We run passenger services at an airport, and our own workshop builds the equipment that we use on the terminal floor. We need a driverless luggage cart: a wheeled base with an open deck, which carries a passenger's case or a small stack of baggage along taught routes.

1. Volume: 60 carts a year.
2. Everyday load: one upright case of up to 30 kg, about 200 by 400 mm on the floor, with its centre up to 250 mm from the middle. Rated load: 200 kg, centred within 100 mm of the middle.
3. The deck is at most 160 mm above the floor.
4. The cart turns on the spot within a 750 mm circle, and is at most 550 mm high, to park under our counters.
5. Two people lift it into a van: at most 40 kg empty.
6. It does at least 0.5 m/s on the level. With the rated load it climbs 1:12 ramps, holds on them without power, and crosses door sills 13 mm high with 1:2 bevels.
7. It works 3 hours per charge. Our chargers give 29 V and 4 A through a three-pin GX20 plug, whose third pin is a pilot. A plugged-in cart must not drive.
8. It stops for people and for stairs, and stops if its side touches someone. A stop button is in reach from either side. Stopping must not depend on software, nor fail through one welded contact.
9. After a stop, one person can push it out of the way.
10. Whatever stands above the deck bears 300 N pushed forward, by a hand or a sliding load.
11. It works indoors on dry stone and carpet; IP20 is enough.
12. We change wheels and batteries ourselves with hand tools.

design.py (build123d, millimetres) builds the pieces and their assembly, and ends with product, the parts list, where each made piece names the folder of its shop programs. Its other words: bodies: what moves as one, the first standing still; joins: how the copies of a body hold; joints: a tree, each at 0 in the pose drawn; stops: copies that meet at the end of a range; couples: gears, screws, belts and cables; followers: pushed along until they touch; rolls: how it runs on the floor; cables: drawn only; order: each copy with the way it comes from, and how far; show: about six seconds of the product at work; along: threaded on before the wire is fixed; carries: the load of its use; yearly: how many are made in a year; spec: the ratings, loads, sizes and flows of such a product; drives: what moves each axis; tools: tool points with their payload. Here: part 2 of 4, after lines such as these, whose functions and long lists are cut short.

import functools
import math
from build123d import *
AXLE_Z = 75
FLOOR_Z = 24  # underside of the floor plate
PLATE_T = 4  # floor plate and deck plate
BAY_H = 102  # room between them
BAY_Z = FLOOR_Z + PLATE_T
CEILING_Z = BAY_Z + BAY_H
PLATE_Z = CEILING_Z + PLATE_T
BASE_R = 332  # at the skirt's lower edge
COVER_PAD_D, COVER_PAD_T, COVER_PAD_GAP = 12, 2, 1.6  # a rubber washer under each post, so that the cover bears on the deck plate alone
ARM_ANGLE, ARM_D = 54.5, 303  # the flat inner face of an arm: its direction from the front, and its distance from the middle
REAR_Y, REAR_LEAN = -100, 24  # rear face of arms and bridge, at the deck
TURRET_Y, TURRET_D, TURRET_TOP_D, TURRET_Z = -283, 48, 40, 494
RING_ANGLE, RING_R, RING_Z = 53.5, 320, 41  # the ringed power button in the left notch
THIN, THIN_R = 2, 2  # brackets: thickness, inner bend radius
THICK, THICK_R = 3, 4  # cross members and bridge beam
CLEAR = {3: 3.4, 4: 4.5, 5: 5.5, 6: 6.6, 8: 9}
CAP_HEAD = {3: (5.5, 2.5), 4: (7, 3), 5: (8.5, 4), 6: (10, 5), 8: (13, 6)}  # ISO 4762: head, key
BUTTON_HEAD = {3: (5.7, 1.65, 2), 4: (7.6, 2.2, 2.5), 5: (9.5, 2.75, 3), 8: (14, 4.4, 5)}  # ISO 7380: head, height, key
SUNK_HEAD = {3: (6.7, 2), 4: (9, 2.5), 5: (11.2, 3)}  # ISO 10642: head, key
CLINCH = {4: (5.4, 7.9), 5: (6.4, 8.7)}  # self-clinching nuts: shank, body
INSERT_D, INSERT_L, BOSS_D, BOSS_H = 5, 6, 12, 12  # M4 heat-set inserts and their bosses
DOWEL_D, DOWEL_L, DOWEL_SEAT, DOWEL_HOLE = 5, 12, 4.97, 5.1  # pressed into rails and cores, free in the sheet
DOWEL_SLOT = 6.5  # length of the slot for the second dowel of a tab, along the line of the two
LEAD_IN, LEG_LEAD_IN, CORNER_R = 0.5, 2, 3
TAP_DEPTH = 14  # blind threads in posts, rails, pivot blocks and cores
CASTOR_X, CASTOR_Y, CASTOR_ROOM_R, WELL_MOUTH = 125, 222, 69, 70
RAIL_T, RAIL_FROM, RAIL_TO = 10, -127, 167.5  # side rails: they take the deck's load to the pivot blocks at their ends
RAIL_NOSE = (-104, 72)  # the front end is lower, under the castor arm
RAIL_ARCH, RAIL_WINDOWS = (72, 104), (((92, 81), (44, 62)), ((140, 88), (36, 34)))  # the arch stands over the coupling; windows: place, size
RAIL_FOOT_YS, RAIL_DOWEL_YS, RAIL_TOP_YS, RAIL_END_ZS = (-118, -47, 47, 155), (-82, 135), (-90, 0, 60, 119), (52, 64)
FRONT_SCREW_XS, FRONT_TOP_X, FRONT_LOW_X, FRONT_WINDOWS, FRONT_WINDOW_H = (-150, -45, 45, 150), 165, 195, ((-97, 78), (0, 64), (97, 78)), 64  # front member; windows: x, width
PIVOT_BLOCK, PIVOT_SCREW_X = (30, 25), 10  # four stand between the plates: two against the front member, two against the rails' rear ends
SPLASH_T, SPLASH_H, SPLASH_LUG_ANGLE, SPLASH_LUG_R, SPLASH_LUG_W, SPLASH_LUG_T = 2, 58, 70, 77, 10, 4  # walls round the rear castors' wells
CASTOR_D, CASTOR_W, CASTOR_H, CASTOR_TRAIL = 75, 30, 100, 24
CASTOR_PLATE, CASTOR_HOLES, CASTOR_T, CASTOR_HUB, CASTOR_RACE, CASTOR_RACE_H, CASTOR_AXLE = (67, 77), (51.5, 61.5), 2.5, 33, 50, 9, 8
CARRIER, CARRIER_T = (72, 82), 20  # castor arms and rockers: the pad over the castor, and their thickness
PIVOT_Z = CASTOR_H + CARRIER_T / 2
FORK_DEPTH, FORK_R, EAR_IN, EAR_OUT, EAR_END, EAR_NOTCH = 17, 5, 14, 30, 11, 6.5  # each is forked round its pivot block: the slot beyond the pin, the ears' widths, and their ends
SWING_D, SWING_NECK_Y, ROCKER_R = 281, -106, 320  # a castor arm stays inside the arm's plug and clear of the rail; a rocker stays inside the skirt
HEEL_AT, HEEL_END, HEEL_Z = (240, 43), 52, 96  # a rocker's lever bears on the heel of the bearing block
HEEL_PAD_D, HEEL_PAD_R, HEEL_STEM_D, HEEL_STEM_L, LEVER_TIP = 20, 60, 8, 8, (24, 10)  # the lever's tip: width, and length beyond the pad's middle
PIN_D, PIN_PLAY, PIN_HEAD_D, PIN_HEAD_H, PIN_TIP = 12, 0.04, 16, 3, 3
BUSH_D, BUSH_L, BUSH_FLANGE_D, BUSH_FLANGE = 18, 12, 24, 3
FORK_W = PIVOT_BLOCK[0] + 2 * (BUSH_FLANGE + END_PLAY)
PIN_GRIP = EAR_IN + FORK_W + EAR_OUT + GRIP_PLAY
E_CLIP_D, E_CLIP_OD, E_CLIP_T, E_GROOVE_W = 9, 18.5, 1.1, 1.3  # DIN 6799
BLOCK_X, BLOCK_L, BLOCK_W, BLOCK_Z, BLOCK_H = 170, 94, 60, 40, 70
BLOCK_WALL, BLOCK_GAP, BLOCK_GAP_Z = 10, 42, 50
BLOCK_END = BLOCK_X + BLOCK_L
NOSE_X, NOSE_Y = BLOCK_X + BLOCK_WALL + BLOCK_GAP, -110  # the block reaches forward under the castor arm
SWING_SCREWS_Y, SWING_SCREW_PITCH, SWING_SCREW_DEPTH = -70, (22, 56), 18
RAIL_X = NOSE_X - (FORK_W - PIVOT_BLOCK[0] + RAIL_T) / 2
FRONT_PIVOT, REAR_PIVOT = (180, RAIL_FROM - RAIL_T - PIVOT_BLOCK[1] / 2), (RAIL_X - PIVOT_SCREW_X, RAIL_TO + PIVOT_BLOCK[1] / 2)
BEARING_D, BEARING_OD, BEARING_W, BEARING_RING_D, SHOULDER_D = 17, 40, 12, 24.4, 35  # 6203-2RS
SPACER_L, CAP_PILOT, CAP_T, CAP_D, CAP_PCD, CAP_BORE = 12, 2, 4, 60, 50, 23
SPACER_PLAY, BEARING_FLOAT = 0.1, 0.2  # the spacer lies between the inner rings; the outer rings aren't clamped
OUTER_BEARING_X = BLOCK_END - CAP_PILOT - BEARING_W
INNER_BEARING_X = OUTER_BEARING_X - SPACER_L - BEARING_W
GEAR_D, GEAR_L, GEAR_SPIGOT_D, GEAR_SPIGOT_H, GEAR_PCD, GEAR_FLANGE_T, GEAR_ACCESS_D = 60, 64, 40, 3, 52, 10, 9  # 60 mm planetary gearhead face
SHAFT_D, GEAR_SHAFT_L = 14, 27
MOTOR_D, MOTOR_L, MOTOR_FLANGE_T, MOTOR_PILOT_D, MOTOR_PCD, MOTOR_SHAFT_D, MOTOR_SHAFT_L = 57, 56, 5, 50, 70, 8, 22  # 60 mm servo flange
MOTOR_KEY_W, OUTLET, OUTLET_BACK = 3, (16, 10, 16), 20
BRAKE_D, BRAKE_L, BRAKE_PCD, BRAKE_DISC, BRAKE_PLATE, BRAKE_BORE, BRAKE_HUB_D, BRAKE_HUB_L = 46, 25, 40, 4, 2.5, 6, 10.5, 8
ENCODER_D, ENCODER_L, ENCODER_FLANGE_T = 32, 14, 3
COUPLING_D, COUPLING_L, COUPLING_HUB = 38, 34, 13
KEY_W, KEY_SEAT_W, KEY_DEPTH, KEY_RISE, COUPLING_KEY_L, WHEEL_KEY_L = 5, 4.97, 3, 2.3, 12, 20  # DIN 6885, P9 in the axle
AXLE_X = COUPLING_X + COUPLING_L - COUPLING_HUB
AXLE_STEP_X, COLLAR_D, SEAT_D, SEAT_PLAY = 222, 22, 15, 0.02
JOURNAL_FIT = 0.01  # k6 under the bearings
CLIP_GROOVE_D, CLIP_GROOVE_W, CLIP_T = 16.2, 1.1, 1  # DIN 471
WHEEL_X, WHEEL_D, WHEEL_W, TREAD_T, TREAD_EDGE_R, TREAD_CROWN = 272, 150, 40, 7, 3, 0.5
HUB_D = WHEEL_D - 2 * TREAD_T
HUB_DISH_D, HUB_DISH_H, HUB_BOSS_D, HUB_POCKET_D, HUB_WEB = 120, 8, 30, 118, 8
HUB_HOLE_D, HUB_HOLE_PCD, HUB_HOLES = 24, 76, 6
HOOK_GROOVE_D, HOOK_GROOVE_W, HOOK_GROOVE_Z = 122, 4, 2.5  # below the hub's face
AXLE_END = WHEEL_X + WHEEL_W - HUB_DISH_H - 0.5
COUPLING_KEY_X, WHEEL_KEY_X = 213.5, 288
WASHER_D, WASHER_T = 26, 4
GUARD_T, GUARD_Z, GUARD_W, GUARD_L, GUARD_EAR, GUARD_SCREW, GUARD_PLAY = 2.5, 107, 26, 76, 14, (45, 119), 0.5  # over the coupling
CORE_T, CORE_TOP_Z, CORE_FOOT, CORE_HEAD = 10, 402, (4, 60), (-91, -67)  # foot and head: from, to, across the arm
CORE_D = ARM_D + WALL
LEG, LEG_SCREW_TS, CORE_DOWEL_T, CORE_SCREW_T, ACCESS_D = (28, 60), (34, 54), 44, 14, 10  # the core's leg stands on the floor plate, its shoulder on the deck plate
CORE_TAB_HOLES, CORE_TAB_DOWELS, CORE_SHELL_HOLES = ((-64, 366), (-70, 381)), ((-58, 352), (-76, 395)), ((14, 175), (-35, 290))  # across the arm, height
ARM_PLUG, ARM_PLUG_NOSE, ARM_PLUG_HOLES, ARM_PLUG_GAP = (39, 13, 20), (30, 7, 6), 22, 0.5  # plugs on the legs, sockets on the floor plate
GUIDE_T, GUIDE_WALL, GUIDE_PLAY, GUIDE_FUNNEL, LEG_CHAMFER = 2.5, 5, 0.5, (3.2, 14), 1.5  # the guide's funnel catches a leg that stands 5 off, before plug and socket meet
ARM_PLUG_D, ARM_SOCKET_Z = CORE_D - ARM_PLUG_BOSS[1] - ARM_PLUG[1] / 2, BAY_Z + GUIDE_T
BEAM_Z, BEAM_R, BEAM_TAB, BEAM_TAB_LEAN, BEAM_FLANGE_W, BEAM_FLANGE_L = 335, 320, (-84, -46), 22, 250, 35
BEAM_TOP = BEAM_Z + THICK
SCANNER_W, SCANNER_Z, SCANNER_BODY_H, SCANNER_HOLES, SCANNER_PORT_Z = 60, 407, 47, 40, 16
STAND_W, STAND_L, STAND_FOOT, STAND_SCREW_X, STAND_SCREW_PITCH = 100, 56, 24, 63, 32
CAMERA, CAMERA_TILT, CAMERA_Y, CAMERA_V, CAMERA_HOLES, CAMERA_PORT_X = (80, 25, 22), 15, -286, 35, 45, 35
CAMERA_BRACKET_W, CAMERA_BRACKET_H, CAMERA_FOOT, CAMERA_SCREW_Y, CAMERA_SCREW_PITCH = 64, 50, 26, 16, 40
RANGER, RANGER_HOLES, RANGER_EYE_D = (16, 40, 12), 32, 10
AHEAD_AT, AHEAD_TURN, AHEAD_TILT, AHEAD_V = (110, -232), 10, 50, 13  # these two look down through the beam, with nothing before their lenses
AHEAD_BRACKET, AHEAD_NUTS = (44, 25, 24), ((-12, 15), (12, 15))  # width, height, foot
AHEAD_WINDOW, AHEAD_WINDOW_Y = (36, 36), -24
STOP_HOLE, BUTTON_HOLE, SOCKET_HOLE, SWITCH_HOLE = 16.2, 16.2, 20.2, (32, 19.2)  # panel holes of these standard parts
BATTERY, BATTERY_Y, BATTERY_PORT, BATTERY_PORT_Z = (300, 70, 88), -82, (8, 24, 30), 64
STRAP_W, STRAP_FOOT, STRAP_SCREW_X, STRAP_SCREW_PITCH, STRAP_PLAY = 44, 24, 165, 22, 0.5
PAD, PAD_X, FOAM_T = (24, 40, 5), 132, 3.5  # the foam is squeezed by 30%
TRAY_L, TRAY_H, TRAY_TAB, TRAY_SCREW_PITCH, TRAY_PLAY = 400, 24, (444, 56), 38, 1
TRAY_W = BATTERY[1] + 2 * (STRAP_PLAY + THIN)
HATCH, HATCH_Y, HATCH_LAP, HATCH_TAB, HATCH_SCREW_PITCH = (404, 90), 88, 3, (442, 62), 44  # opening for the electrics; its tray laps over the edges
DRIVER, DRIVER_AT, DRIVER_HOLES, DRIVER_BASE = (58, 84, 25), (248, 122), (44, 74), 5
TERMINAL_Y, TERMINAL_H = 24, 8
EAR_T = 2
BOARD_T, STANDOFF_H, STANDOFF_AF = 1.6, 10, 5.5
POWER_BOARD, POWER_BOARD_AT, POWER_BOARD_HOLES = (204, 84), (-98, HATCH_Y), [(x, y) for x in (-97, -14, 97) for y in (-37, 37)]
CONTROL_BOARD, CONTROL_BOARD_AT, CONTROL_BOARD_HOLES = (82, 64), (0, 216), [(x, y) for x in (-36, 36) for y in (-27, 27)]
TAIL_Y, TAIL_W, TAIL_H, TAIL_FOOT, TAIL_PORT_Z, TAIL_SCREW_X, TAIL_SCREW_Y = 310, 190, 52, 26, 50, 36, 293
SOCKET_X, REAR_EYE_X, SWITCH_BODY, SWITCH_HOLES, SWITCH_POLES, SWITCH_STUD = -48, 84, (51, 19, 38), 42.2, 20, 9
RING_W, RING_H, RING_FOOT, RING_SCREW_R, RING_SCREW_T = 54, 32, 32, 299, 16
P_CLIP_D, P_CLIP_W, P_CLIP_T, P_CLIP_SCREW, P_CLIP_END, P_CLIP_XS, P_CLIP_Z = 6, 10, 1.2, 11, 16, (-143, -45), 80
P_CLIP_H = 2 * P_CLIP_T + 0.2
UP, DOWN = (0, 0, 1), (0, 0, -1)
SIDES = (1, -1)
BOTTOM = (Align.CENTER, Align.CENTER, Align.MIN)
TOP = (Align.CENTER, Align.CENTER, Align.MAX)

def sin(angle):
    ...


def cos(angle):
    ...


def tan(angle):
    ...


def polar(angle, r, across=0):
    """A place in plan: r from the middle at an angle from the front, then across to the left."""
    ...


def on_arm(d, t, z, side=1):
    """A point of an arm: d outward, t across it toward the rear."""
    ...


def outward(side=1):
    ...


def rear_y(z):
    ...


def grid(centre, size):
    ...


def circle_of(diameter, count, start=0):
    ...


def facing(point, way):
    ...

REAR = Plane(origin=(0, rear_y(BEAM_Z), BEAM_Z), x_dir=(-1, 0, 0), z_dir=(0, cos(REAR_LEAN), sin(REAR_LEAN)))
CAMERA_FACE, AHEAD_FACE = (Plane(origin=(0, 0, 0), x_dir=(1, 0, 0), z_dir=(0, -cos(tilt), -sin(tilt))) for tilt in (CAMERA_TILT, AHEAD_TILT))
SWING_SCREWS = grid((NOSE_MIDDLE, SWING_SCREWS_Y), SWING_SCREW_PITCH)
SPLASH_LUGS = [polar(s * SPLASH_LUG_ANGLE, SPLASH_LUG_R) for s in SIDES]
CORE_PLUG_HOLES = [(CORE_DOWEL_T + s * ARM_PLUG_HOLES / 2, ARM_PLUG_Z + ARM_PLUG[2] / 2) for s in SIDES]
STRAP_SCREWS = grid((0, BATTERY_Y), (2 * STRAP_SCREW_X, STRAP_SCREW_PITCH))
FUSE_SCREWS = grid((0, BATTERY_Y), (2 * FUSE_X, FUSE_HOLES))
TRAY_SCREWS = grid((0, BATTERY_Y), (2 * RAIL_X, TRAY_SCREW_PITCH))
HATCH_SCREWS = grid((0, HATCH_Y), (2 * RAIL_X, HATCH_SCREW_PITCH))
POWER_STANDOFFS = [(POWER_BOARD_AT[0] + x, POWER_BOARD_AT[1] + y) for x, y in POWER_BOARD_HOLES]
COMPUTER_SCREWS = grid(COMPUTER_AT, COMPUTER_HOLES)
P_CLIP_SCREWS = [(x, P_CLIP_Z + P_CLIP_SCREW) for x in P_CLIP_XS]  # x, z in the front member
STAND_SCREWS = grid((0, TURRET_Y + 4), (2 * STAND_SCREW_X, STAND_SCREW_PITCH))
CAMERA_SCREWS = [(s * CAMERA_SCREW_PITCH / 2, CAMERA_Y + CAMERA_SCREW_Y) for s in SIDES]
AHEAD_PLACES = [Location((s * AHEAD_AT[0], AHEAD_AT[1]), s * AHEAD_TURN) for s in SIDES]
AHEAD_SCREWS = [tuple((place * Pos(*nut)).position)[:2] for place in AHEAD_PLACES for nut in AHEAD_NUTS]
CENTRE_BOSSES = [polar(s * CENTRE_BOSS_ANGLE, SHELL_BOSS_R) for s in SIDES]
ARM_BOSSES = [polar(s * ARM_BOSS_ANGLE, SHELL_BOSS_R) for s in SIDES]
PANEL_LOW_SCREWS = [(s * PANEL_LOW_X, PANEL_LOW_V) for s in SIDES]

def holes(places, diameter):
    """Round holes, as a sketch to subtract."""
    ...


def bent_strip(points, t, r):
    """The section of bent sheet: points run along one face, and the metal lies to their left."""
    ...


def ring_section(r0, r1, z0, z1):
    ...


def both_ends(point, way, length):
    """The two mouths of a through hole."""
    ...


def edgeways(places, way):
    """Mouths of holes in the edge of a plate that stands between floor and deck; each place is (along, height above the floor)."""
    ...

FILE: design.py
def make_side_rail():
    """Flat: x along the robot, y up from the floor plate."""
    nose, under, over = RAIL_NOSE[1] - BAY_Z, (0, -1, 0), (0, 1, 0)
    with BuildPart() as rail:
        with BuildSketch() as outline:
            Polygon((RAIL_FROM, 0), (RAIL_TO, 0), (RAIL_TO, BAY_H), (RAIL_NOSE[0], BAY_H), (RAIL_NOSE[0], nose), (RAIL_FROM, nose), align=None)
            fillet(outline.vertices().sort_by_distance((RAIL_NOSE[0], nose))[0], 1)
            RectangleRounded(RAIL_ARCH[0], 2 * (RAIL_ARCH[1] - BAY_Z), 16, mode=Mode.SUBTRACT)
            for (y, z), size in RAIL_WINDOWS:
                with Locations((y, z - BAY_Z)):
                    RectangleRounded(*size, 10, mode=Mode.SUBTRACT)
            add(holes([(s * GUARD_SCREW[0], GUARD_SCREW[1] - BAY_Z) for s in SIDES], 3), mode=Mode.SUBTRACT)  # M3
        extrude(amount=RAIL_T)
        with Locations(*edgeways([(y, BAY_Z) for y in RAIL_FOOT_YS], under), *edgeways([(y, CEILING_Z) for y in RAIL_TOP_YS], over),
                       *edgeways([(RAIL_FROM, z) for z in RAIL_END_ZS], (-1, 0, 0)), *edgeways([(RAIL_TO, z) for z in RAIL_END_ZS], (1, 0, 0))):
            Hole(5 / 2, TAP_DEPTH + 3)  # M5
        with Locations(*edgeways([(y, BAY_Z) for x, y in TRAY_SCREWS + HATCH_SCREWS if x > 0], under)):
            Hole(4 / 2, TAP_DEPTH + 3)  # M4
        with Locations(*edgeways([(y, BAY_Z) for y in RAIL_DOWEL_YS], under)):
            Hole(DOWEL_SEAT / 2, DOWEL_L - 2)
    return rail.part


def make_front_member():
    """Lies across the rails' front ends, between the castors and the battery. Flat: y up from the floor plate."""
    end, nose = RAIL_X + RAIL_T / 2, RAIL_NOSE[1] - BAY_Z
    with BuildPart() as member:
        with BuildSketch():
            Polygon((0, 0), (end, 0), (end, nose), (FRONT_LOW_X, nose), (FRONT_TOP_X, BAY_H), (0, BAY_H), align=None)
            mirror(about=Plane.YZ)
            for x, width in FRONT_WINDOWS:
                with Locations((x, BAY_H / 2)):
                    RectangleRounded(width, FRONT_WINDOW_H, 10, mode=Mode.SUBTRACT)
            add(holes([(s * RAIL_X, z - BAY_Z) for s in SIDES for z in RAIL_END_ZS], CLEAR[5]), mode=Mode.SUBTRACT)
            add(holes([(s * (FRONT_PIVOT[0] + PIVOT_SCREW_X), z - BAY_Z) for s in SIDES for z in RAIL_END_ZS], 5), mode=Mode.SUBTRACT)  # M5
            add(holes([(x, z - BAY_Z) for x, z in P_CLIP_SCREWS], 3), mode=Mode.SUBTRACT)  # M3
        extrude(amount=RAIL_T)
        with Locations(*[mouth for z, way in ((BAY_Z, -1), (CEILING_Z, 1)) for mouth in edgeways([(x, z) for x in FRONT_SCREW_XS], (0, way, 0))]):
            Hole(5 / 2, TAP_DEPTH + 3)  # M5
    return member.part


def make_pivot_block():
    """Stands between the plates. Both bushes of a pin sit in its one reamed bore."""
    with BuildPart() as block:
        Box(*PIVOT_BLOCK, BAY_H, align=BOTTOM)
        with Locations(*both_ends((0, 0, PIVOT_Z - BAY_Z), (1, 0, 0), PIVOT_BLOCK[0])):
            CounterSinkHole(BUSH_D / 2, BUSH_D / 2 + LEAD_IN, PIVOT_BLOCK[0] / 2, 90)  # H7
        with Locations(facing((0, 0, BAY_H), UP), *[facing((s * PIVOT_SCREW_X, 0, 0), DOWN) for s in SIDES]):
            Hole(5 / 2, TAP_DEPTH + 3)  # M5
        with Locations(*[facing((PIVOT_SCREW_X, 0, z - BAY_Z), (0, 1, 0)) for z in RAIL_END_ZS]):
            Hole(CLEAR[5] / 2)
    return block.part


def fork_faces(pivot):
    """Along a pin: the outsides of the inner and the outer ear."""
    return pivot[0] - FORK_W / 2 - EAR_IN, pivot[0] + FORK_W / 2 + EAR_OUT


def forked_carrier(pivot, lever, bounds, lever_holes, stock):
    """A plate with a castor at one end and a lever at the other, forked round its pivot block; both ears are reamed in one pass.

    Drawn in plan for the left side; turned over, it serves the right. Stock is left in the slot for the mill.
    """
    (x, y), (inner, outer), way = pivot, fork_faces(pivot), math.copysign(1, pivot[1])
    near, far, toe = way * (CASTOR_Y - CARRIER[1] / 2), way * (CASTOR_Y + CARRIER[1] / 2), CASTOR_X - CARRIER[0] / 2
    with BuildPart() as carrier:
        with BuildSketch() as outline:
            Polygon(*lever, (inner, y - way * EAR_END), (inner, y + way * EAR_END), (inner - EAR_NOTCH, y + way * EAR_END), (inner - EAR_IN, near), (toe, near), (toe, far), (outer, far), align=None)
            add(bounds, mode=Mode.INTERSECT)
            fillet(outline.vertices().filter_by(lambda v: abs(v.X - x) > FORK_W / 2 and abs(v.Y) > EAR_END + BLOCK_W / 2), CORNER_R)
            with Locations((x, y)):
                RectangleRounded(FORK_W - 2 * stock, 2 * (FORK_DEPTH - stock), FORK_R - stock, mode=Mode.SUBTRACT)
            with Locations((x, y - way * FORK_DEPTH)):
                Rectangle(FORK_W - 2 * stock, 2 * FORK_DEPTH, mode=Mode.SUBTRACT)
            add(holes(grid((CASTOR_X, way * CASTOR_Y), CASTOR_HOLES), 8), mode=Mode.SUBTRACT)  # M8
            add(lever_holes, mode=Mode.SUBTRACT)
        extrude(amount=CARRIER_T)
        with Locations(facing((outer, y, CARRIER_T / 2), (1, 0, 0))):
            CounterSinkHole(PIN_D / 2, PIN_D / 2 + LEAD_IN, outer - inner, 90)  # H7
    return carrier.part


def make_rear_rocker(stock=0):
    """Its lever runs forward beside the rail, to the heel of the bearing block."""
    (x, y), tip = HEEL_AT, HEEL_AT[1] - LEVER_TIP[1]
    with BuildSketch() as bounds:
        Circle(ROCKER_R)
    lever = [(x + LEVER_TIP[0] / 2, tip), (x - LEVER_TIP[0] / 2, tip), (NOSE_X - 1, REAR_PIVOT[1] - EAR_END)]
    return forked_carrier(REAR_PIVOT, lever, bounds.sketch, holes([(x, y)], HEEL_STEM_D), stock)


def make_heel_pad():
    """Bonded under a rocker's lever; its dome rocks and slides on the heel."""
    r, high = HEEL_PAD_D / 2, CASTOR_H - HEEL_Z
    with BuildPart() as pad:
        with Locations((0, 0, HEEL_PAD_R - high)):
            Sphere(HEEL_PAD_R)
        Cylinder(r, high + 1, align=TOP, mode=Mode.INTERSECT)
        Cylinder(HEEL_STEM_D / 2 - 0.15, HEEL_STEM_L, align=BOTTOM)
        chamfer(pad.edges().sort_by(Axis.Z)[-1], LEAD_IN)
    return pad.part


def make_castor_arm(stock=0):
    """Screwed onto the bearing block; its milled end butts against the block's step, and so sets the wheel's toe."""
    ear, butt = FRONT_PIVOT[1] + EAR_END, stock - BLOCK_W / 2
    with BuildSketch() as bounds:
        with Locations(Rot(0, 0, ARM_ANGLE) * Pos(0, -SWING_D)):
            Rectangle(2 * BASE_R, BASE_R, align=(Align.CENTER, Align.MIN))
    lever = [(fork_faces(FRONT_PIVOT)[1], ear), (BLOCK_END, ear), (BLOCK_END, butt), (NOSE_X, butt), (NOSE_X, SWING_NECK_Y), (FRONT_PIVOT[0] + PIVOT_SCREW_X, ear)]
    return forked_carrier(FRONT_PIVOT, lever, bounds.sketch, holes(SWING_SCREWS, CLEAR[8]), stock)


def make_pivot_pin():
    r, groove, end = (PIN_D - PIN_PLAY) / 2, E_CLIP_D / 2, PIN_GRIP + E_GROOVE_W + PIN_TIP
    with BuildPart() as pin:
        with BuildSketch(Plane.XZ):
            Polygon((0, -PIN_HEAD_H), (PIN_HEAD_D / 2, -PIN_HEAD_H), (PIN_HEAD_D / 2, 0), (r, 0), (r, PIN_GRIP), (groove, PIN_GRIP), (groove, PIN_GRIP + E_GROOVE_W), (r, PIN_GRIP + E_GROOVE_W), (r, end - 1), (r - 1, end), (0, end), align=None)
        revolve(axis=Axis.Z)
    return pin.part


def make_splash_guard():
    """Half a ring that stands on the edge of a castor's well; its middle is toward -y."""
    with BuildPart() as guard:
        with BuildSketch():
            Circle(CASTOR_ROOM_R + SPLASH_T)
            split(bisect_by=Plane.XZ)
        extrude(amount=SPLASH_H)
        with BuildSketch():
            with Locations(*[Location(polar(s * SPLASH_LUG_ANGLE, SPLASH_LUG_R - SPLASH_LUG_W), s * SPLASH_LUG_ANGLE) for s in SIDES]):
                SlotCenterToCenter(2 * SPLASH_LUG_W, SPLASH_LUG_W, rotation=90)
            add(holes(SPLASH_LUGS, CLEAR[3]), mode=Mode.SUBTRACT)
        extrude(amount=SPLASH_LUG_T)
        Hole(CASTOR_ROOM_R)
    return guard.part


def make_battery_tray():
    """A channel that carries the battery and both fuses; the tabs at its ends lie under the floor plate."""
    half = TRAY_W / 2
    with BuildPart() as tray:
        with BuildSketch(Plane.YZ):
            add(bent_strip([(-half, TRAY_H), (-half, 0), (half, 0), (half, TRAY_H)], THIN, THIN_R))
        extrude(amount=TRAY_L / 2 - CORNER_R, both=True)
        with BuildSketch():
            RectangleRounded(*TRAY_TAB, CORNER_R)
        extrude(amount=THIN)
        with BuildSketch():
            for places, diameter in ((STRAP_SCREWS + TRAY_SCREWS, CLEAR[4]), (FUSE_SCREWS, CLEAR[3])):
                add(holes([(x, y - BATTERY_Y) for x, y in places], diameter))
        extrude(amount=THIN, mode=Mode.SUBTRACT)
    return tray.part


def make_battery_strap():
    half, high = BATTERY[0] / 2 + STRAP_PLAY, BATTERY[2] + FOAM_T
    with BuildPart() as strap:
        with BuildSketch(Plane.XZ):
            add(bent_strip([(-half - STRAP_FOOT, 0), (-half, 0), (-half, high), (half, high), (half, 0), (half + STRAP_FOOT, 0)], THIN, THIN_R))
        extrude(amount=STRAP_W / 2, both=True)
        with BuildSketch():
            add(holes([(x, y - BATTERY_Y) for x, y in STRAP_SCREWS], CLINCH[4][0]))
        extrude(amount=THIN, mode=Mode.SUBTRACT)
        with BuildSketch(Plane.YZ):  # the battery's plugs pass here
            with Locations((0, BATTERY_PORT_Z)):
                RectangleRounded(BATTERY_PORT[1] + 4, BATTERY_PORT[2] + 4, CORNER_R)
        extrude(amount=half + THIN, both=True, mode=Mode.SUBTRACT)
    return strap.part


def make_battery_pad():
    with BuildPart() as pad:
        with BuildSketch():
            RectangleRounded(PAD[0], PAD[1], 4)
        extrude(amount=PAD[2])
    return pad.part


def make_electrics_tray():
    """Carries the power board and the computer; the tabs at its ends are screwed to the rails."""
    with BuildPart() as tray:
        with BuildSketch() as outline:
            with Locations((0, HATCH_Y)):
                Rectangle(HATCH[0] + 2 * HATCH_LAP, HATCH[1] + 2 * HATCH_LAP)
                Rectangle(*HATCH_TAB)
            fillet(outline.vertices(), CORNER_R)
            add(holes(COMPUTER_SCREWS, 3), mode=Mode.SUBTRACT)  # M3
        extrude(amount=PLATE_T)
        for places, size in ((HATCH_SCREWS, 4), (POWER_STANDOFFS, 3)):
            with Locations(*[facing((x, y, 0), DOWN) for x, y in places]):
                CounterSinkHole(CLEAR[size] / 2, SUNK_HEAD[size][0] / 2, PLATE_T, 90)
    return tray.part


def switch_bracket(width, height, foot, screws, ports, z):
    """An angle whose foot lies under the floor plate; its outer corner is the origin, and it faces +y. The ports lie z above the floor."""
    with BuildPart() as bracket:
        with BuildSketch(Plane.YZ):
            add(bent_strip([(-foot, 0), (0, 0), (0, height)], THIN, THIN_R))
        extrude(amount=width / 2, both=True)
        fillet(bracket.edges().filter_by(Axis.Y).group_by(Axis.Z)[-1] + bracket.edges().filter_by(Axis.Z).group_by(Axis.Y)[0], CORNER_R)
        with BuildSketch():
            add(holes(screws, CLEAR[4]))
        extrude(amount=THIN, mode=Mode.SUBTRACT)
        with BuildSketch(Plane.XZ):
            with Locations((0, z - FLOOR_Z + THIN)):
                add(ports)
        extrude(amount=THIN, mode=Mode.SUBTRACT)
    return bracket.part


def ranger_ports(places, turn=0):
    with BuildSketch() as ports:
        with Locations(*[Location(place, turn) for place in places]):
            Circle(RANGER_EYE_D / 2 + 1)
            with Locations(*[(0, s * RANGER_HOLES / 2) for s in SIDES]):
                Circle(CLEAR[3] / 2)
    return ports.sketch


def make_tail_bracket():
    with BuildSketch() as ports:
        add(holes([(SOCKET_X, 0)], SOCKET_HOLE))
        add(holes([(s * SWITCH_HOLES / 2, 0) for s in SIDES], CLEAR[3]))
        add(ranger_ports([(s * REAR_EYE_X, 0) for s in SIDES]))
        RectangleRounded(*SWITCH_HOLE, 0.5)
    return switch_bracket(TAIL_W, TAIL_H, TAIL_FOOT, [(s * TAIL_SCREW_X, TAIL_SCREW_Y - TAIL_Y) for s in SIDES], ports.sketch, TAIL_PORT_Z)


def make_button_bracket():
    return switch_bracket(RING_W, RING_H, RING_FOOT, [(s * RING_SCREW_T, RING_SCREW_R - RING_R) for s in SIDES], holes([(0, 0)], BUTTON_HOLE), RING_Z)


def bare_board(size, places):
    with BuildPart() as board:
        with BuildSketch():
            RectangleRounded(*size, 3)
            add(holes(places, 3.2), mode=Mode.SUBTRACT)
        extrude(amount=BOARD_T)
    return board.part


def make_power_board():
    return bare_board(POWER_BOARD, POWER_BOARD_HOLES)


def make_control_board():
    return bare_board(CONTROL_BOARD, CONTROL_BOARD_HOLES)


# ---------------------------------------------------------------- drive


@functools.cache
def make_left_bearing_block():
    """The body of a bogie. The axle runs along x; the gearhead's face is x = 0."""
    low, high, gap_floor, seat = BLOCK_Z - AXLE_Z, BLOCK_Z + BLOCK_H - AXLE_Z, BLOCK_GAP_Z - AXLE_Z, CASTOR_H - AXLE_Z
    gap_end = NOSE_X - BLOCK_X
    inner, outer = Plane((0, 0, 0), (0, 1, 0), (-1, 0, 0)), Plane((BLOCK_L, 0, 0), (0, 1, 0), (1, 0, 0))
    with BuildPart() as block:
        with BuildSketch(Plane.XZ):
            Polygon((0, low), (BLOCK_L, low), (BLOCK_L, high), (gap_end, high), (gap_end, gap_floor), (BLOCK_WALL, gap_floor), (BLOCK_WALL, high), (0, high), align=None)
        extrude(amount=BLOCK_W / 2, both=True)
        with BuildSketch(Plane.YZ.offset(gap_end)):
            add(ring_section(NOSE_Y, -BLOCK_W / 2, low, seat))
            add(ring_section(BLOCK_W / 2, HEEL_END, low, HEEL_Z - AXLE_Z))
        extrude(amount=BLOCK_L - gap_end)
        with Locations(outer):
            Hole(BEARING_OD / 2, BLOCK_END - INNER_BEARING_X + BEARING_FLOAT)  # H7
            Hole(SHOULDER_D / 2, BLOCK_L - gap_end)
            CounterSinkHole(BEARING_OD / 2, BEARING_OD / 2 + LEAD_IN, 1, 90)
            with Locations(*circle_of(GEAR_PCD, 4, 45)):
                Hole(GEAR_ACCESS_D / 2, BLOCK_L - gap_end)  # the gearhead's screws and their key pass here
            with Locations(*circle_of(CAP_PCD, 4)):
                Hole(4 / 2, 12)  # M4
        with Locations(inner):
            CounterSinkHole(GEAR_SPIGOT_D / 2, GEAR_SPIGOT_D / 2 + LEAD_IN, BLOCK_WALL, 90)  # H7
            with Locations(*circle_of(GEAR_PCD, 4, 45)):
                Hole(CLEAR[5] / 2, BLOCK_WALL)
        with Locations(*[(x - BLOCK_X, y, seat) for x, y in SWING_SCREWS]):
            Hole(8 / 2, SWING_SCREW_DEPTH + 4)  # M8
    return block.part


def make_right_bearing_block():
    with BuildPart() as block:
        add(make_left_bearing_block())
        mirror(about=Plane.XZ, mode=Mode.REPLACE)
    return block.part


def keyway(diameter, middle, length, width):
    """A key, or the room for it, in a shaft along z; it lies toward +x."""
    with BuildPart() as slot:
        with BuildSketch(Plane((diameter / 2 - KEY_DEPTH, 0, middle), (0, 0, 1), (1, 0, 0))):
            SlotOverall(length, width)
        extrude(amount=KEY_W)
    return slot.part


def make_axle():
    """Along z, which is the distance from the robot's middle less AXLE_X."""
    end, journal, seat = (SHAFT_D - SEAT_PLAY) / 2, (BEARING_D + JOURNAL_FIT) / 2, (SEAT_D - SEAT_PLAY) / 2
    groove, collar = INNER_BEARING_X - CLIP_GROOVE_W, OUTER_BEARING_X + BEARING_W
    profile = [(0, AXLE_X), (end - LEAD_IN, AXLE_X), (end, AXLE_X + LEAD_IN), (end, AXLE_STEP_X), (journal - LEAD_IN, AXLE_STEP_X), (journal, AXLE_STEP_X + LEAD_IN)]
    profile += [(journal, groove), (CLIP_GROOVE_D / 2, groove), (CLIP_GROOVE_D / 2, INNER_BEARING_X), (journal, INNER_BEARING_X), (journal, collar), (COLLAR_D / 2, collar)]
    profile += [(COLLAR_D / 2, WHEEL_X), (seat, WHEEL_X), (seat, AXLE_END - LEAD_IN), (seat - LEAD_IN, AXLE_END), (0, AXLE_END)]
    with BuildPart() as axle:
        with BuildSketch(Plane.XZ):
            Polygon(*[(r, x - AXLE_X) for r, x in profile], align=None)
        revolve(axis=Axis.Z)
        with Locations((0, 0, AXLE_END - AXLE_X)):
            Hole(6 / 2, 18)  # M6
        add(keyway(SHAFT_D, COUPLING_KEY_X - AXLE_X, COUPLING_KEY_L, KEY_SEAT_W), mode=Mode.SUBTRACT)
        add(keyway(SEAT_D, WHEEL_KEY_X - AXLE_X, WHEEL_KEY_L, KEY_SEAT_W), mode=Mode.SUBTRACT)
    return axle.part


def make_bearing_spacer():
    with BuildPart() as spacer:
        with BuildSketch(Plane.XZ):
            add(ring_section((BEARING_D + SPACER_PLAY) / 2, COLLAR_D / 2, 0, SPACER_L))
        revolve(axis=Axis.Z)
    return spacer.part


def make_bearing_cap():
    """Its pilot, below z = 0, shuts the outer rings in; its lip runs close round the axle's collar, against carpet fibre."""
    pilot = BEARING_OD / 2 - 0.05
    with BuildPart() as cap:
        with BuildSketch(Plane.XZ):
            Polygon((SHOULDER_D / 2, -CAP_PILOT), (pilot - LEAD_IN, -CAP_PILOT), (pilot, LEAD_IN - CAP_PILOT), (pilot, 0), (CAP_D / 2, 0), (CAP_D / 2, CAP_T), (CAP_BORE / 2, CAP_T), (CAP_BORE / 2, 0), (SHOULDER_D / 2, 0), align=None)
        revolve(axis=Axis.Z)
        with PolarLocations(CAP_PCD / 2, 4):
            Hole(CLEAR[4] / 2)
    return cap.part


def make_coupling_guard():
    """A trough in which the leads cross the coupling. Its side with the ears, x = 0, is screwed to a rail, and the deck plate is its lid."""
    high = CEILING_Z - GUARD_PLAY - GUARD_Z
    with BuildPart() as guard:
        with BuildSketch(Plane.XZ) as section:
            add(ring_section(-GUARD_W, 0, 0, high))
            add(ring_section(GUARD_T - GUARD_W, -GUARD_T, GUARD_T, high), mode=Mode.SUBTRACT)
            fillet(section.vertices().group_by(Axis.Y)[1], 1)
        extrude(amount=GUARD_L / 2, both=True)
        with BuildSketch(Plane.YZ):
            RectangleRounded(GUARD_L + 2 * GUARD_EAR, high, CORNER_R, align=(Align.CENTER, Align.MIN))
        extrude(amount=-GUARD_T)
        with Locations(*[facing((-GUARD_T, s * GUARD_SCREW[0], GUARD_SCREW[1] - GUARD_Z), (-1, 0, 0)) for s in SIDES]):
            CounterSinkHole(CLEAR[3] / 2, SUNK_HEAD[3][0] / 2, GUARD_T, 90)
    return guard.part


def make_hub_washer():
    with BuildPart() as washer:
        with BuildSketch():
            Circle(WASHER_D / 2)
            Circle(CLEAR[6] / 2, mode=Mode.SUBTRACT)
        extrude(amount=WASHER_T)
    return washer.part


def make_wheel_hub():
    boss = WHEEL_W - HUB_DISH_H
    with BuildPart() as hub:
        with BuildSketch(Plane.XZ) as section:
            add(ring_section(SEAT_D / 2, HUB_D / 2, 0, WHEEL_W))
            add(ring_section(0, HUB_DISH_D / 2, boss, WHEEL_W), mode=Mode.SUBTRACT)
            add(ring_section(HUB_BOSS_D / 2, HUB_POCKET_D / 2, HUB_WEB, WHEEL_W), mode=Mode.SUBTRACT)
            add(ring_section(0, HOOK_GROOVE_D / 2, WHEEL_W - HOOK_GROOVE_Z - HOOK_GROOVE_W, WHEEL_W - HOOK_GROOVE_Z), mode=Mode.SUBTRACT)
            chamfer([section.vertices().sort_by_distance(p)[0] for p in ((SEAT_D / 2, 0), (HUB_DISH_D / 2, WHEEL_W))], LEAD_IN)
        revolve(axis=Axis.Z)
        with BuildSketch():
            add(holes(circle_of(HUB_HOLE_PCD, HUB_HOLES, 30), HUB_HOLE_D))
            Rectangle(SEAT_D / 2 + KEY_RISE, KEY_W, align=(Align.MIN, Align.CENTER))
        extrude(amount=boss, mode=Mode.SUBTRACT)
    return hub.part


def make_wheel_tread():
    with BuildPart() as tread:
        with BuildSketch(Plane.XZ) as section:
            Polygon((HUB_D / 2, 0), (WHEEL_D / 2 - TREAD_CROWN, 0), (WHEEL_D / 2, WHEEL_W / 2), (WHEEL_D / 2 - TREAD_CROWN, WHEEL_W), (HUB_D / 2, WHEEL_W), align=None)
            fillet(section.vertices().group_by(Axis.X)[1], TREAD_EDGE_R)
        revolve(axis=Axis.Z)
    return tread.part

# ---------------------------------------------------------------- inside the arms and the bridge


def core_blank():
    """Flat: x across the arm, y up from the deck plate."""
    low, high = BAY_Z - PLATE_Z, CORE_TOP_Z - PLATE_Z
    with BuildPart() as core:
        with BuildSketch() as outline:
            Polygon((CORE_FOOT[0], 0), (LEG[0], 0), (LEG[0], low), (LEG[1], low), (CORE_FOOT[1], 0), (CORE_HEAD[1], high), (CORE_HEAD[0], high), align=None)
            fillet(outline.vertices().sort_by_distance((LEG[0], 0))[0], 1.5)
            add(holes([(t, z - PLATE_Z) for t, z in CORE_TAB_HOLES], 5), mode=Mode.SUBTRACT)  # M5
            add(holes([(t, z - PLATE_Z) for t, z in CORE_TAB_DOWELS], DOWEL_SEAT), mode=Mode.SUBTRACT)
            add(holes([(t, z - PLATE_Z) for t, z in [*CORE_SHELL_HOLES, *CORE_PLUG_HOLES]], 3), mode=Mode.SUBTRACT)  # M3
        extrude(amount=CORE_T)
    return core.part


def make_arm_core():
    low = BAY_Z - PLATE_Z
    with BuildPart() as core:
        add(core_blank())
        chamfer(core.faces().sort_by(Axis.Y)[0].edges().filter_by(Axis.X), LEG_CHAMFER)
        with Locations(*[facing((t, y, CORE_T / 2), (0, -1, 0)) for t, y in [(CORE_SCREW_T, 0)] + [(t, low) for t in LEG_SCREW_TS]]):
            Hole(5 / 2, TAP_DEPTH + 3)  # M5
        with Locations(facing((CORE_DOWEL_T, low, CORE_T / 2), (0, -1, 0))):
            Hole(DOWEL_SEAT / 2, DOWEL_L - 2)
    return core.part


def make_leg_guide():
    """A funnel for an arm's leg, on a foot that lies under the socket; the origin is under the socket's middle, and -y is outward."""
    leg, high = (LEG[1] - LEG[0], CORE_T), GUIDE_T + ARM_PLUG[2]
    middle, wide, way = ARM_PLUG_D - CORE_D - CORE_T / 2, leg[0] + 2 * (GUIDE_WALL + GUIDE_PLAY), [size + 2 * GUIDE_PLAY for size in leg]
    with BuildPart() as guide:
        with BuildSketch():
            with Locations((0, middle)):
                RectangleRounded(wide, CORE_T + 2 * GUIDE_WALL - GUIDE_PLAY, 2)
        extrude(amount=high)
        with BuildSketch():
            with Locations((0, ARM_PLUG[1] / 2)):
                RectangleRounded(wide, ARM_PLUG[1] + GUIDE_WALL, 2, align=(Align.CENTER, Align.MAX))
            with GridLocations(ARM_PLUG_HOLES, 0, 2, 1):
                Circle(CLEAR[3] / 2, mode=Mode.SUBTRACT)
        extrude(amount=GUIDE_T)
        with Locations((0, middle)):
            Box(*way, high, align=BOTTOM, mode=Mode.SUBTRACT)
        for z, flare in ((high - GUIDE_FUNNEL[1], 0), (high, GUIDE_FUNNEL[0])):
            with BuildSketch(Plane.XY.offset(z)):
                with Locations((0, middle)):
                    Rectangle(*[size + 2 * flare for size in way])
        loft(mode=Mode.SUBTRACT)
    return guide.part


def make_bridge_beam():
    """The floor of the bridge, with a tab for each arm core and a flange for the rear panel; its underside is z = 0."""
    bend, high = THICK + THICK_R, CORE_TOP_Z - BEAM_Z
    corner = rear_y(BEAM_Z) - THIN / cos(REAR_LEAN)
    edge = corner - bend * tan(45 + REAR_LEAN / 2)
    lower, upper = ((t, z - BEAM_Z) for t, z in CORE_TAB_DOWELS)
    with BuildPart() as tab:
        with BuildSketch(Plane(on_arm(0, BEAM_TAB[1], 0), outward(), (-cos(ARM_ANGLE), -sin(ARM_ANGLE), 0))):
            add(bent_strip([(CORE_D - bend - 1, 0), (CORE_D, 0), (CORE_D, high)], THICK, THICK_R))
        extrude(amount=BEAM_TAB[1] - BEAM_TAB[0])
        with BuildSketch(Plane(on_arm(CORE_D, 0, 0), (cos(ARM_ANGLE), sin(ARM_ANGLE), 0), outward())):  # its rear edge leans with the arm
            Polygon((BEAM_TAB[1], 2 * bend), (BEAM_TAB[1], high), (BEAM_TAB[1] - BEAM_TAB_LEAN, high), align=None)
            add(holes([(t, z - BEAM_Z) for t, z in CORE_TAB_HOLES], CLEAR[5]))
            add(holes([lower], DOWEL_HOLE))  # the lower dowel locates the tab, and the upper one, in a slot, only keeps it from turning
            with Locations(upper):
                SlotOverall(DOWEL_SLOT, DOWEL_HOLE, rotation=math.degrees(math.atan2(upper[1] - lower[1], upper[0] - lower[0])))
        extrude(amount=-THICK, mode=Mode.SUBTRACT)
    with BuildPart() as beam:
        with BuildSketch():
            Circle(BEAM_R)
            for angle, distance in ((ARM_ANGLE, CORE_D - bend), (-ARM_ANGLE, CORE_D - bend), (180, edge)):
                with Locations(Rot(0, 0, angle) * Pos(0, -distance)):
                    Rectangle(3 * BEAM_R, 2 * BEAM_R, align=(Align.CENTER, Align.MAX), mode=Mode.SUBTRACT)
            add(holes(STAND_SCREWS + CAMERA_SCREWS + AHEAD_SCREWS + CENTRE_BOSSES + ARM_BOSSES, CLEAR[4]), mode=Mode.SUBTRACT)
            with Locations(*[place * Pos(0, AHEAD_WINDOW_Y) for place in AHEAD_PLACES]):  # the range sensors look through here
                RectangleRounded(*AHEAD_WINDOW, 4, mode=Mode.SUBTRACT)
        extrude(amount=THICK)
        add(tab.part)
        mirror(tab.part, about=Plane.YZ)
        with BuildSketch(Plane.YZ):
            add(bent_strip([(edge - 1, 0), (corner, 0), (corner - BEAM_FLANGE_L * sin(REAR_LEAN), BEAM_FLANGE_L * cos(REAR_LEAN))], THICK, THICK_R))
        extrude(amount=BEAM_FLANGE_W / 2, both=True)
        with Locations(*[Pos(0, 0, -BEAM_Z) * REAR.location * Pos(x, v, -THIN) for x, v in PANEL_LOW_SCREWS]):
            Hole(CLINCH[4][0] / 2, THICK)
    return beam.part


def make_scanner_stand():
    half, high = STAND_W / 2 - THIN, SCANNER_Z - BEAM_TOP - THIN
    with BuildPart() as stand:
        with BuildSketch(Plane.XZ):
            add(bent_strip([(-half - STAND_FOOT, 0), (-half, 0), (-half, high), (half, high), (half, 0), (half + STAND_FOOT, 0)], THIN, THIN_R))
        extrude(amount=STAND_L / 2, both=True)
        with BuildSketch():
            add(holes([(x, y - TURRET_Y) for x, y in STAND_SCREWS], CLINCH[4][0]))
            add(holes(grid((0, 0), (SCANNER_HOLES, SCANNER_HOLES)), CLEAR[3]))
        extrude(amount=high + THIN, mode=Mode.SUBTRACT)
    return stand.part


def leaning_bracket(width, height, foot, face, nuts, ports):
    """An angle that leans forward to a face, with clinch nuts in its foot."""
    with BuildPart() as bracket:
        with BuildSketch(Plane.YZ):
            add(bent_strip([(height * face.y_dir.Y, height * face.y_dir.Z), (0, 0), (foot, 0)], THIN, THIN_R))
        extrude(amount=width / 2, both=True)
        with BuildSketch():
            add(holes(nuts, CLINCH[4][0]))
        extrude(amount=THIN, mode=Mode.SUBTRACT)
        with BuildSketch(face):
            add(ports)
        extrude(amount=-THIN, mode=Mode.SUBTRACT)
    return bracket.part


def make_camera_bracket():
    ports = holes([(s * CAMERA_HOLES / 2, CAMERA_V) for s in SIDES], CLEAR[3])
    return leaning_bracket(CAMERA_BRACKET_W, CAMERA_BRACKET_H, CAMERA_FOOT, CAMERA_FACE, [(x, y - CAMERA_Y) for x, y in CAMERA_SCREWS], ports)


def make_sensor_bracket():
    return leaning_bracket(*AHEAD_BRACKET, AHEAD_FACE, AHEAD_NUTS, ranger_ports([(0, AHEAD_V)], 90))


# ---------------------------------------------------------------- bought: standard parts


def hex_socket(key, top, depth):
    with BuildPart() as socket:
        with BuildSketch(Plane.XY.offset(top)):
            RegularPolygon(key / 2, 6, major_radius=False)
        extrude(amount=-depth)
    return socket.part


@functools.cache
def make_cap_screw(d, length):
    head, key = CAP_HEAD[d]
    with BuildPart() as screw:
        Cylinder(head / 2, d, align=BOTTOM)
        chamfer(screw.edges().sort_by(Axis.Z)[-1], d / 10)
        Cylinder(d / 2, length, align=TOP)
        add(hex_socket(key, d, d / 2), mode=Mode.SUBTRACT)
    return screw.part


@functools.cache
def make_button_screw(d, length):
    head, high, key = BUTTON_HEAD[d]
    with BuildPart() as screw:
        with BuildSketch(Plane.XZ):
            with BuildLine():
                Polyline((0.7 * key, high), (0, high), (0, -length), (d / 2, -length), (d / 2, 0), (head / 2, 0), (head / 2, 0.15 * high))
                RadiusArc((0.7 * key, high), (head / 2, 0.15 * high), 0.6 * head)
            make_face()
        revolve(axis=Axis.Z)
        add(hex_socket(key, high, 0.6 * high), mode=Mode.SUBTRACT)
    return screw.part


@functools.cache
def make_sunk_screw(d, length):
    head, key = SUNK_HEAD[d]
    with BuildPart() as screw:
        with BuildSketch(Plane.XZ):
            Polygon((0, -length), (d / 2, -length), (d / 2, (d - head) / 2), (head / 2, 0), (0, 0), align=None)
        revolve(axis=Axis.Z)
        add(hex_socket(key, 0, 0.4 * d), mode=Mode.SUBTRACT)
    return screw.part


def stepped_tube(bore, *steps):
    """A bush, washer or ring: each step is (outside diameter, from z, to z)."""
    with BuildPart() as tube:
        with BuildSketch(Plane.XZ):
            for outside, z0, z1 in steps:
                add(ring_section(bore / 2, outside / 2, z0, z1))
        revolve(axis=Axis.Z)
    return tube.part


def make_clinch_nut(d):
    return stepped_tube(d, (CLINCH[d][0], -0.9, 0), (CLINCH[d][1], 0, 2))


def make_insert():
    return stepped_tube(4, (INSERT_D, -INSERT_L, 0))


def make_pivot_bush():
    return stepped_tube(PIN_D, (BUSH_D, BUSH_FLANGE - BUSH_L, 0), (BUSH_FLANGE_D, 0, BUSH_FLANGE))


def make_bearing_inner_ring():
    return stepped_tube(BEARING_D, (BEARING_RING_D, 0, BEARING_W))


def make_bearing_outer_ring():
    with BuildPart() as ring:
        with BuildSketch(Plane.XZ):
            add(ring_section(SHOULDER_D / 2, BEARING_OD / 2, 0, BEARING_W))
            add(ring_section(BEARING_RING_D / 2 + 0.1, SHOULDER_D / 2, 0.3, BEARING_W - 0.3))  # balls and seals
        revolve(axis=Axis.Z)
    return ring.part


def make_dowel():
    with BuildPart() as dowel:
        Cylinder(DOWEL_D / 2, DOWEL_L, align=BOTTOM)
        chamfer(dowel.edges().filter_by(GeomType.CIRCLE), LEAD_IN)
    return dowel.part


def make_key(length):
    with BuildPart() as key:
        with BuildSketch():
            SlotOverall(length, KEY_W)
        extrude(amount=KEY_W)
    return key.part


def make_circlip():
    inner = CLIP_GROOVE_D / 2
    with BuildPart() as clip:
        with BuildSketch():
            with Locations((0, 0.45)):
                Circle(inner + 1.85)
            with Locations((0, -inner - 1.8)):
                RectangleRounded(10, 3.6, 1)
                with GridLocations(6.7, 0, 2, 1):
                    Circle(0.85, mode=Mode.SUBTRACT)  # for the pliers
            Circle(inner, mode=Mode.SUBTRACT)
            Rectangle(3.3, 2 * inner, align=(Align.CENTER, Align.MAX), mode=Mode.SUBTRACT)
        extrude(amount=CLIP_T)
    return clip.part


def make_e_clip():
    with BuildPart() as clip:
        with BuildSketch():
            Circle(E_CLIP_OD / 2)
            Circle(E_CLIP_D / 2, mode=Mode.SUBTRACT)
            Rectangle(E_CLIP_OD, 0.88 * E_CLIP_D, align=(Align.MIN, Align.CENTER), mode=Mode.SUBTRACT)
        extrude(amount=E_CLIP_T)
    return clip.part


def make_rubber_stop(diameter, height):
    with BuildPart() as stop:
        Cone(0.42 * diameter, diameter / 2, height, align=TOP)
    return stop.part


def make_standoff(length):
    with BuildPart() as standoff:
        Cylinder(0.59 * STANDOFF_AF, length, align=BOTTOM)
        chamfer(standoff.edges().filter_by(GeomType.CIRCLE), 0.08 * STANDOFF_AF)
        with BuildSketch():
            RegularPolygon(STANDOFF_AF / 2, 6, major_radius=False, rotation=30)
            Circle(3 / 2, mode=Mode.SUBTRACT)
        extrude(amount=length, mode=Mode.INTERSECT)
    return standoff.part


def make_cover_washer():
    return stepped_tube(CLEAR[4], (COVER_PAD_D, -COVER_PAD_T, 0))


def make_p_clip():
    """The leads run along y; the screw is at +x."""
    r = P_CLIP_D / 2 + P_CLIP_T
    with BuildPart() as clip:
        with BuildSketch(Plane.XZ):
            add(ring_section(0, P_CLIP_END, 0, P_CLIP_H))
            with Locations((0, r)):
                Circle(r)
                Circle(P_CLIP_D / 2, mode=Mode.SUBTRACT)
        extrude(amount=P_CLIP_W / 2, both=True)
        fillet(clip.edges().filter_by(Axis.Z).group_by(Axis.X)[-1], 0.4 * P_CLIP_W)
        with Locations((P_CLIP_SCREW, 0)):
            Hole(CLEAR[3] / 2)
    return clip.part


def make_castor_plate():
    with BuildPart() as plate:
        with BuildSketch():
            RectangleRounded(*CASTOR_PLATE, 6)
            add(holes(grid((0, 0), CASTOR_HOLES), 8.2), mode=Mode.SUBTRACT)
        extrude(amount=-CASTOR_T)
        with Locations((0, 0, -CASTOR_T)):  # upper ball race and king pin
            Cone(0.46 * CASTOR_RACE, 0.36 * CASTOR_RACE, 0.45 * CASTOR_RACE_H, align=TOP)
            Cylinder(CASTOR_AXLE / 2 + 1, CASTOR_RACE_H + CASTOR_T + 0.2, align=TOP)
        with Locations((0, 0, -2 * CASTOR_T - CASTOR_RACE_H - 0.2)):  # riveted under the fork
            Cone(0.6 * CASTOR_AXLE, 0.8 * CASTOR_AXLE + 1, 0.3 * CASTOR_AXLE, align=TOP)
    return plate.part


def make_castor_fork():
    top, axle = -CASTOR_T - CASTOR_RACE_H, CASTOR_D / 2 - CASTOR_H
    with BuildPart() as fork:
        with BuildSketch(Plane.YZ):  # a crown and two legs
            with Locations((0, top - CASTOR_H)):
                RectangleRounded(CASTOR_HUB + 2 * CASTOR_T, 2 * CASTOR_H, 2.5 * CASTOR_T)
                RectangleRounded(CASTOR_HUB, 2 * CASTOR_H - 2 * CASTOR_T, 1.5 * CASTOR_T, mode=Mode.SUBTRACT)
        extrude(amount=CASTOR_D, both=True)
        with BuildSketch(Plane.XZ):
            with Locations((-CASTOR_TRAIL, axle)):
                Circle(1.3 * CASTOR_AXLE)
            with Locations((0, top - CASTOR_RACE_H / 2)):
                Rectangle(CASTOR_RACE, CASTOR_RACE_H)
            make_hull()
        extrude(amount=CASTOR_D, both=True, mode=Mode.INTERSECT)
        with Locations((0, 0, top)):  # lower ball race
            Cone(CASTOR_RACE / 2, 0.46 * CASTOR_RACE, 0.5 * CASTOR_RACE_H, align=BOTTOM)
            Cylinder(CASTOR_AXLE / 2 + 1.1, 3 * CASTOR_RACE_H, mode=Mode.SUBTRACT)
        with Locations(Location((-CASTOR_TRAIL, 0, axle), (90, 0, 0))):
            Cylinder(CASTOR_AXLE / 2, CASTOR_HUB + 2 * CASTOR_T + 1.6 * CASTOR_AXLE)
        for s in SIDES:  # bolt head and nut
            with BuildSketch(Plane((-CASTOR_TRAIL, s * (CASTOR_HUB / 2 + CASTOR_T), axle), (1, 0, 0), (0, s, 0))):
                RegularPolygon(0.8 * CASTOR_AXLE, 6, major_radius=False)
            extrude(amount=0.65 * CASTOR_AXLE)
    return fork.part


def make_castor_wheel():
    middle = Location((-CASTOR_TRAIL, 0, CASTOR_D / 2 - CASTOR_H), (90, 0, 0))
    with BuildPart() as wheel:
        with Locations(middle):
            Cylinder(CASTOR_D / 2, CASTOR_W)
        fillet(wheel.edges().filter_by(GeomType.CIRCLE), 0.16 * CASTOR_W)
        with Locations(*[middle * Pos(0, 0, s * CASTOR_W / 2) for s in SIDES]):
            Cylinder(0.33 * CASTOR_D, 0.6 * CASTOR_W, mode=Mode.SUBTRACT)
        with Locations(middle):
            Cylinder(0.9 * CASTOR_AXLE + 2, CASTOR_HUB - 0.4)
            Cylinder(CASTOR_AXLE / 2 + 0.1, 2 * CASTOR_HUB, mode=Mode.SUBTRACT)
    return wheel.part


# ---------------------------------------------------------------- bought: drive units


def make_gearhead_housing():
    """Its face is z = 0, and the motor's flange lies at z = -GEAR_L. The wall is the ring gear of both stages."""
    with BuildPart() as housing:
        Cylinder(GEAR_D / 2, GEAR_L, align=TOP)
        Cylinder(GEAR_SPIGOT_D / 2 - 0.01, GEAR_SPIGOT_H, align=BOTTOM)
        chamfer(housing.edges().sort_by(Axis.Z)[-1], LEAD_IN)
        with BuildSketch(Plane.XY.offset(-GEAR_L)):
            RectangleRounded(GEAR_D, GEAR_D, 4)
        extrude(amount=GEAR_FLANGE_T)
        with BuildSketch(Plane.XZ):
            add(ring_section(0, SHAFT_D / 2 + 0.1, -GEAR_L, GEAR_SPIGOT_H))
            add(ring_section(0, 23, -50, -14))
            add(ring_section(0, 12.1, -GEAR_L, -50))
            add(ring_section(0, MOTOR_PILOT_D / 2, -GEAR_L, 3.5 - GEAR_L))
        revolve(axis=Axis.Z, mode=Mode.SUBTRACT)
        with Locations(*circle_of(GEAR_PCD, 4, 45)):
            Hole(5 / 2, 12)
        with Locations(*[facing((x, y, -GEAR_L), DOWN) for x, y in circle_of(MOTOR_PCD, 4, 45)]):
            Hole(4 / 2, GEAR_FLANGE_T)
    return housing.part


def make_gearhead_output():
    """Second planet carrier and keyed shaft."""
    with BuildPart() as output:
        with BuildSketch(Plane.XZ):
            add(ring_section(0, 22, -32, -14.1))
            add(ring_section(0, SHAFT_D / 2, -14.1, GEAR_SHAFT_L))
        revolve(axis=Axis.Z)
        chamfer(output.edges().sort_by(Axis.Z)[-1], LEAD_IN)
        add(keyway(SHAFT_D, GEAR_SHAFT_L - 8, COUPLING_KEY_L, KEY_W))
    return output.part


def make_gearhead_input():
    """First stage, and the keyed hub that takes the motor's shaft."""
    with BuildPart() as stage:
        with BuildSketch(Plane.XZ):
            add(ring_section(0, 12, 4 - GEAR_L, -49.9))
            add(ring_section(0, 22, -49.9, -32.2))
            add(ring_section(0, MOTOR_SHAFT_D / 2, -GEAR_L, MOTOR_SHAFT_L + 1 - GEAR_L), mode=Mode.SUBTRACT)
        revolve(axis=Axis.Z)
        with Locations((0, 0, -GEAR_L)):
            Box(MOTOR_SHAFT_D / 2 + 1.4, MOTOR_KEY_W, MOTOR_SHAFT_L + 1, align=(Align.MIN, Align.CENTER, Align.MIN), mode=Mode.SUBTRACT)
    return stage.part


def make_motor_stator():
    """Its flange is z = 0; its rear plate is steel, for the brake's disc."""
    with BuildPart() as stator:
        Cylinder(MOTOR_D / 2, MOTOR_L, align=TOP)
        with BuildSketch():
            RectangleRounded(GEAR_D, GEAR_D, 4)
            add(holes(circle_of(MOTOR_PCD, 4, 45), CLEAR[4]), mode=Mode.SUBTRACT)
        extrude(amount=-MOTOR_FLANGE_T)
        Cylinder(MOTOR_PILOT_D / 2 - 0.02, 3, align=BOTTOM)
        with BuildSketch(Plane.XZ):
            add(ring_section(0, MOTOR_SHAFT_D / 2 + 0.05, -MOTOR_L, 3))
            add(ring_section(0, 14.5, 10 - MOTOR_L, -8))
        revolve(axis=Axis.Z, mode=Mode.SUBTRACT)
        with Locations(*[facing((x, y, -MOTOR_L), DOWN) for x, y in circle_of(BRAKE_PCD, 3, -90)]):
            Hole(3 / 2, 9)
        with Locations((0, MOTOR_D / 2 - 2, -OUTLET_BACK)):  # lead outlet
            Box(*OUTLET, align=(Align.CENTER, Align.MIN, Align.CENTER))
    return stator.part


def make_motor_rotor():
    with BuildPart() as rotor:
        with BuildSketch(Plane.XZ):
            add(ring_section(0, MOTOR_SHAFT_D / 2, -MOTOR_L + 0.2, MOTOR_SHAFT_L))
            add(ring_section(0, 14, 10.1 - MOTOR_L, -8.1))  # magnets
            add(ring_section(0, BRAKE_BORE / 2, -MOTOR_L - BRAKE_L - 10, 0))
        revolve(axis=Axis.Z)
        with Locations((0, 0, MOTOR_SHAFT_L - 2)):  # the gearhead's key
            Box(MOTOR_SHAFT_D / 2 + 1.2, MOTOR_KEY_W, 14, align=(Align.MIN, Align.CENTER, Align.MAX))
        with Locations((0, 0, -MOTOR_L - 0.5)):  # the brake's key
            Box(2, BRAKE_BORE / 2 + 0.8, BRAKE_HUB_L - 1, align=(Align.CENTER, Align.MAX, Align.MAX))
    return rotor.part


def make_brake_body():
    low = BRAKE_DISC + BRAKE_PLATE + 0.1
    with BuildPart() as body:
        with BuildSketch(Plane.XZ):
            add(ring_section(BRAKE_HUB_D / 2 + 0.5, BRAKE_D / 2, low, BRAKE_L))
        revolve(axis=Axis.Z)
        with PolarLocations(BRAKE_PCD / 2, 3, 90):
            Cylinder(5 / 2, low + 1, align=BOTTOM)  # sleeves
            Hole(3.2 / 2)
    return body.part


def make_brake_plate():
    with BuildPart() as plate:
        with BuildSketch(Plane.XY.offset(BRAKE_DISC)):
            Circle(BRAKE_D / 2 - 0.5)
            Circle(BRAKE_HUB_D / 2 + 0.5, mode=Mode.SUBTRACT)
            add(holes(circle_of(BRAKE_PCD, 3, 90), 5.4), mode=Mode.SUBTRACT)
        extrude(amount=BRAKE_PLATE)
    return plate.part


def make_brake_rotor():
    with BuildPart() as rotor:
        add(stepped_tube(BRAKE_BORE, (BRAKE_PCD - 7, 0, BRAKE_DISC), (BRAKE_HUB_D, 0, BRAKE_HUB_L)))
        Box(2, BRAKE_BORE / 2 + 1, BRAKE_HUB_L, align=(Align.CENTER, Align.MIN, Align.MIN), mode=Mode.SUBTRACT)
    return rotor.part


def make_encoder_housing():
    with BuildPart() as housing:
        with BuildSketch(Plane.XZ):
            add(ring_section(4, BRAKE_D / 2, 0, ENCODER_FLANGE_T))
            add(ring_section(4, ENCODER_D / 2, 0, ENCODER_L))
            add(ring_section(0, 13, 2, ENCODER_L - 2), mode=Mode.SUBTRACT)
        revolve(axis=Axis.Z)
        with PolarLocations(BRAKE_PCD / 2, 3, 90):
            Hole(3.2 / 2)
    return housing.part


def make_encoder_disc():
    return stepped_tube(BRAKE_BORE, (11, 2.5, 9), (25.4, 6, 6.6))


def make_coupling():
    """Two keyed clamp hubs and the slider between them."""
    with BuildPart() as coupling:
        add(stepped_tube(SHAFT_D, (COUPLING_D, 0, COUPLING_HUB), (COUPLING_D - 2, COUPLING_HUB, COUPLING_L - COUPLING_HUB), (COUPLING_D, COUPLING_L - COUPLING_HUB, COUPLING_L)))
        Box(SHAFT_D / 2 + KEY_RISE, KEY_W, COUPLING_L, align=(Align.MIN, Align.CENTER, Align.MIN), mode=Mode.SUBTRACT)
        with Locations((0, 0, COUPLING_HUB / 2), (0, 0, COUPLING_L - COUPLING_HUB / 2)):
            Box(COUPLING_D / 2, 1, COUPLING_HUB, align=(Align.MAX, Align.CENTER, Align.CENTER), mode=Mode.SUBTRACT)  # slits
            with Locations(Location((-13.5, 5, 0), (-90, 0, 0))):
                Cylinder(2.8, COUPLING_D, align=BOTTOM, mode=Mode.SUBTRACT)  # over the clamp screws
    return coupling.part


# ---------------------------------------------------------------- bought: electrics


def eared_case(size, places, body, foot=EAR_T, hole=CLEAR[3]):
    """A case on a foot plate with screw holes."""
    with BuildPart() as case:
        with BuildSketch():
            RectangleRounded(size[0], size[1], 2)
            add(holes(places, hole), mode=Mode.SUBTRACT)
        extrude(amount=foot)
        with BuildSketch():
            RectangleRounded(*body, 2)
        extrude(amount=size[2])
    return case.part


def make_battery():
    with BuildPart() as battery:
        Box(*BATTERY, align=BOTTOM)
        fillet(battery.edges(), 3)
        with Locations(*[(s * (BATTERY[0] - BATTERY_PORT[0]) / 2, 0, BATTERY_PORT_Z) for s in SIDES]):  # sunk sockets: output and charge
            Box(*BATTERY_PORT, mode=Mode.SUBTRACT)
    return battery.part


def make_motor_driver():
    with BuildPart() as driver:
        add(eared_case(DRIVER, grid((0, 0), DRIVER_HOLES), (DRIVER[0], DRIVER[1] - 20), DRIVER_BASE, 3))  # M3
        with Locations(*[(0, s * TERMINAL_Y, DRIVER[2]) for s in SIDES]):  # pluggable terminals
            Box(52, 9, TERMINAL_H, align=BOTTOM)
    return driver.part
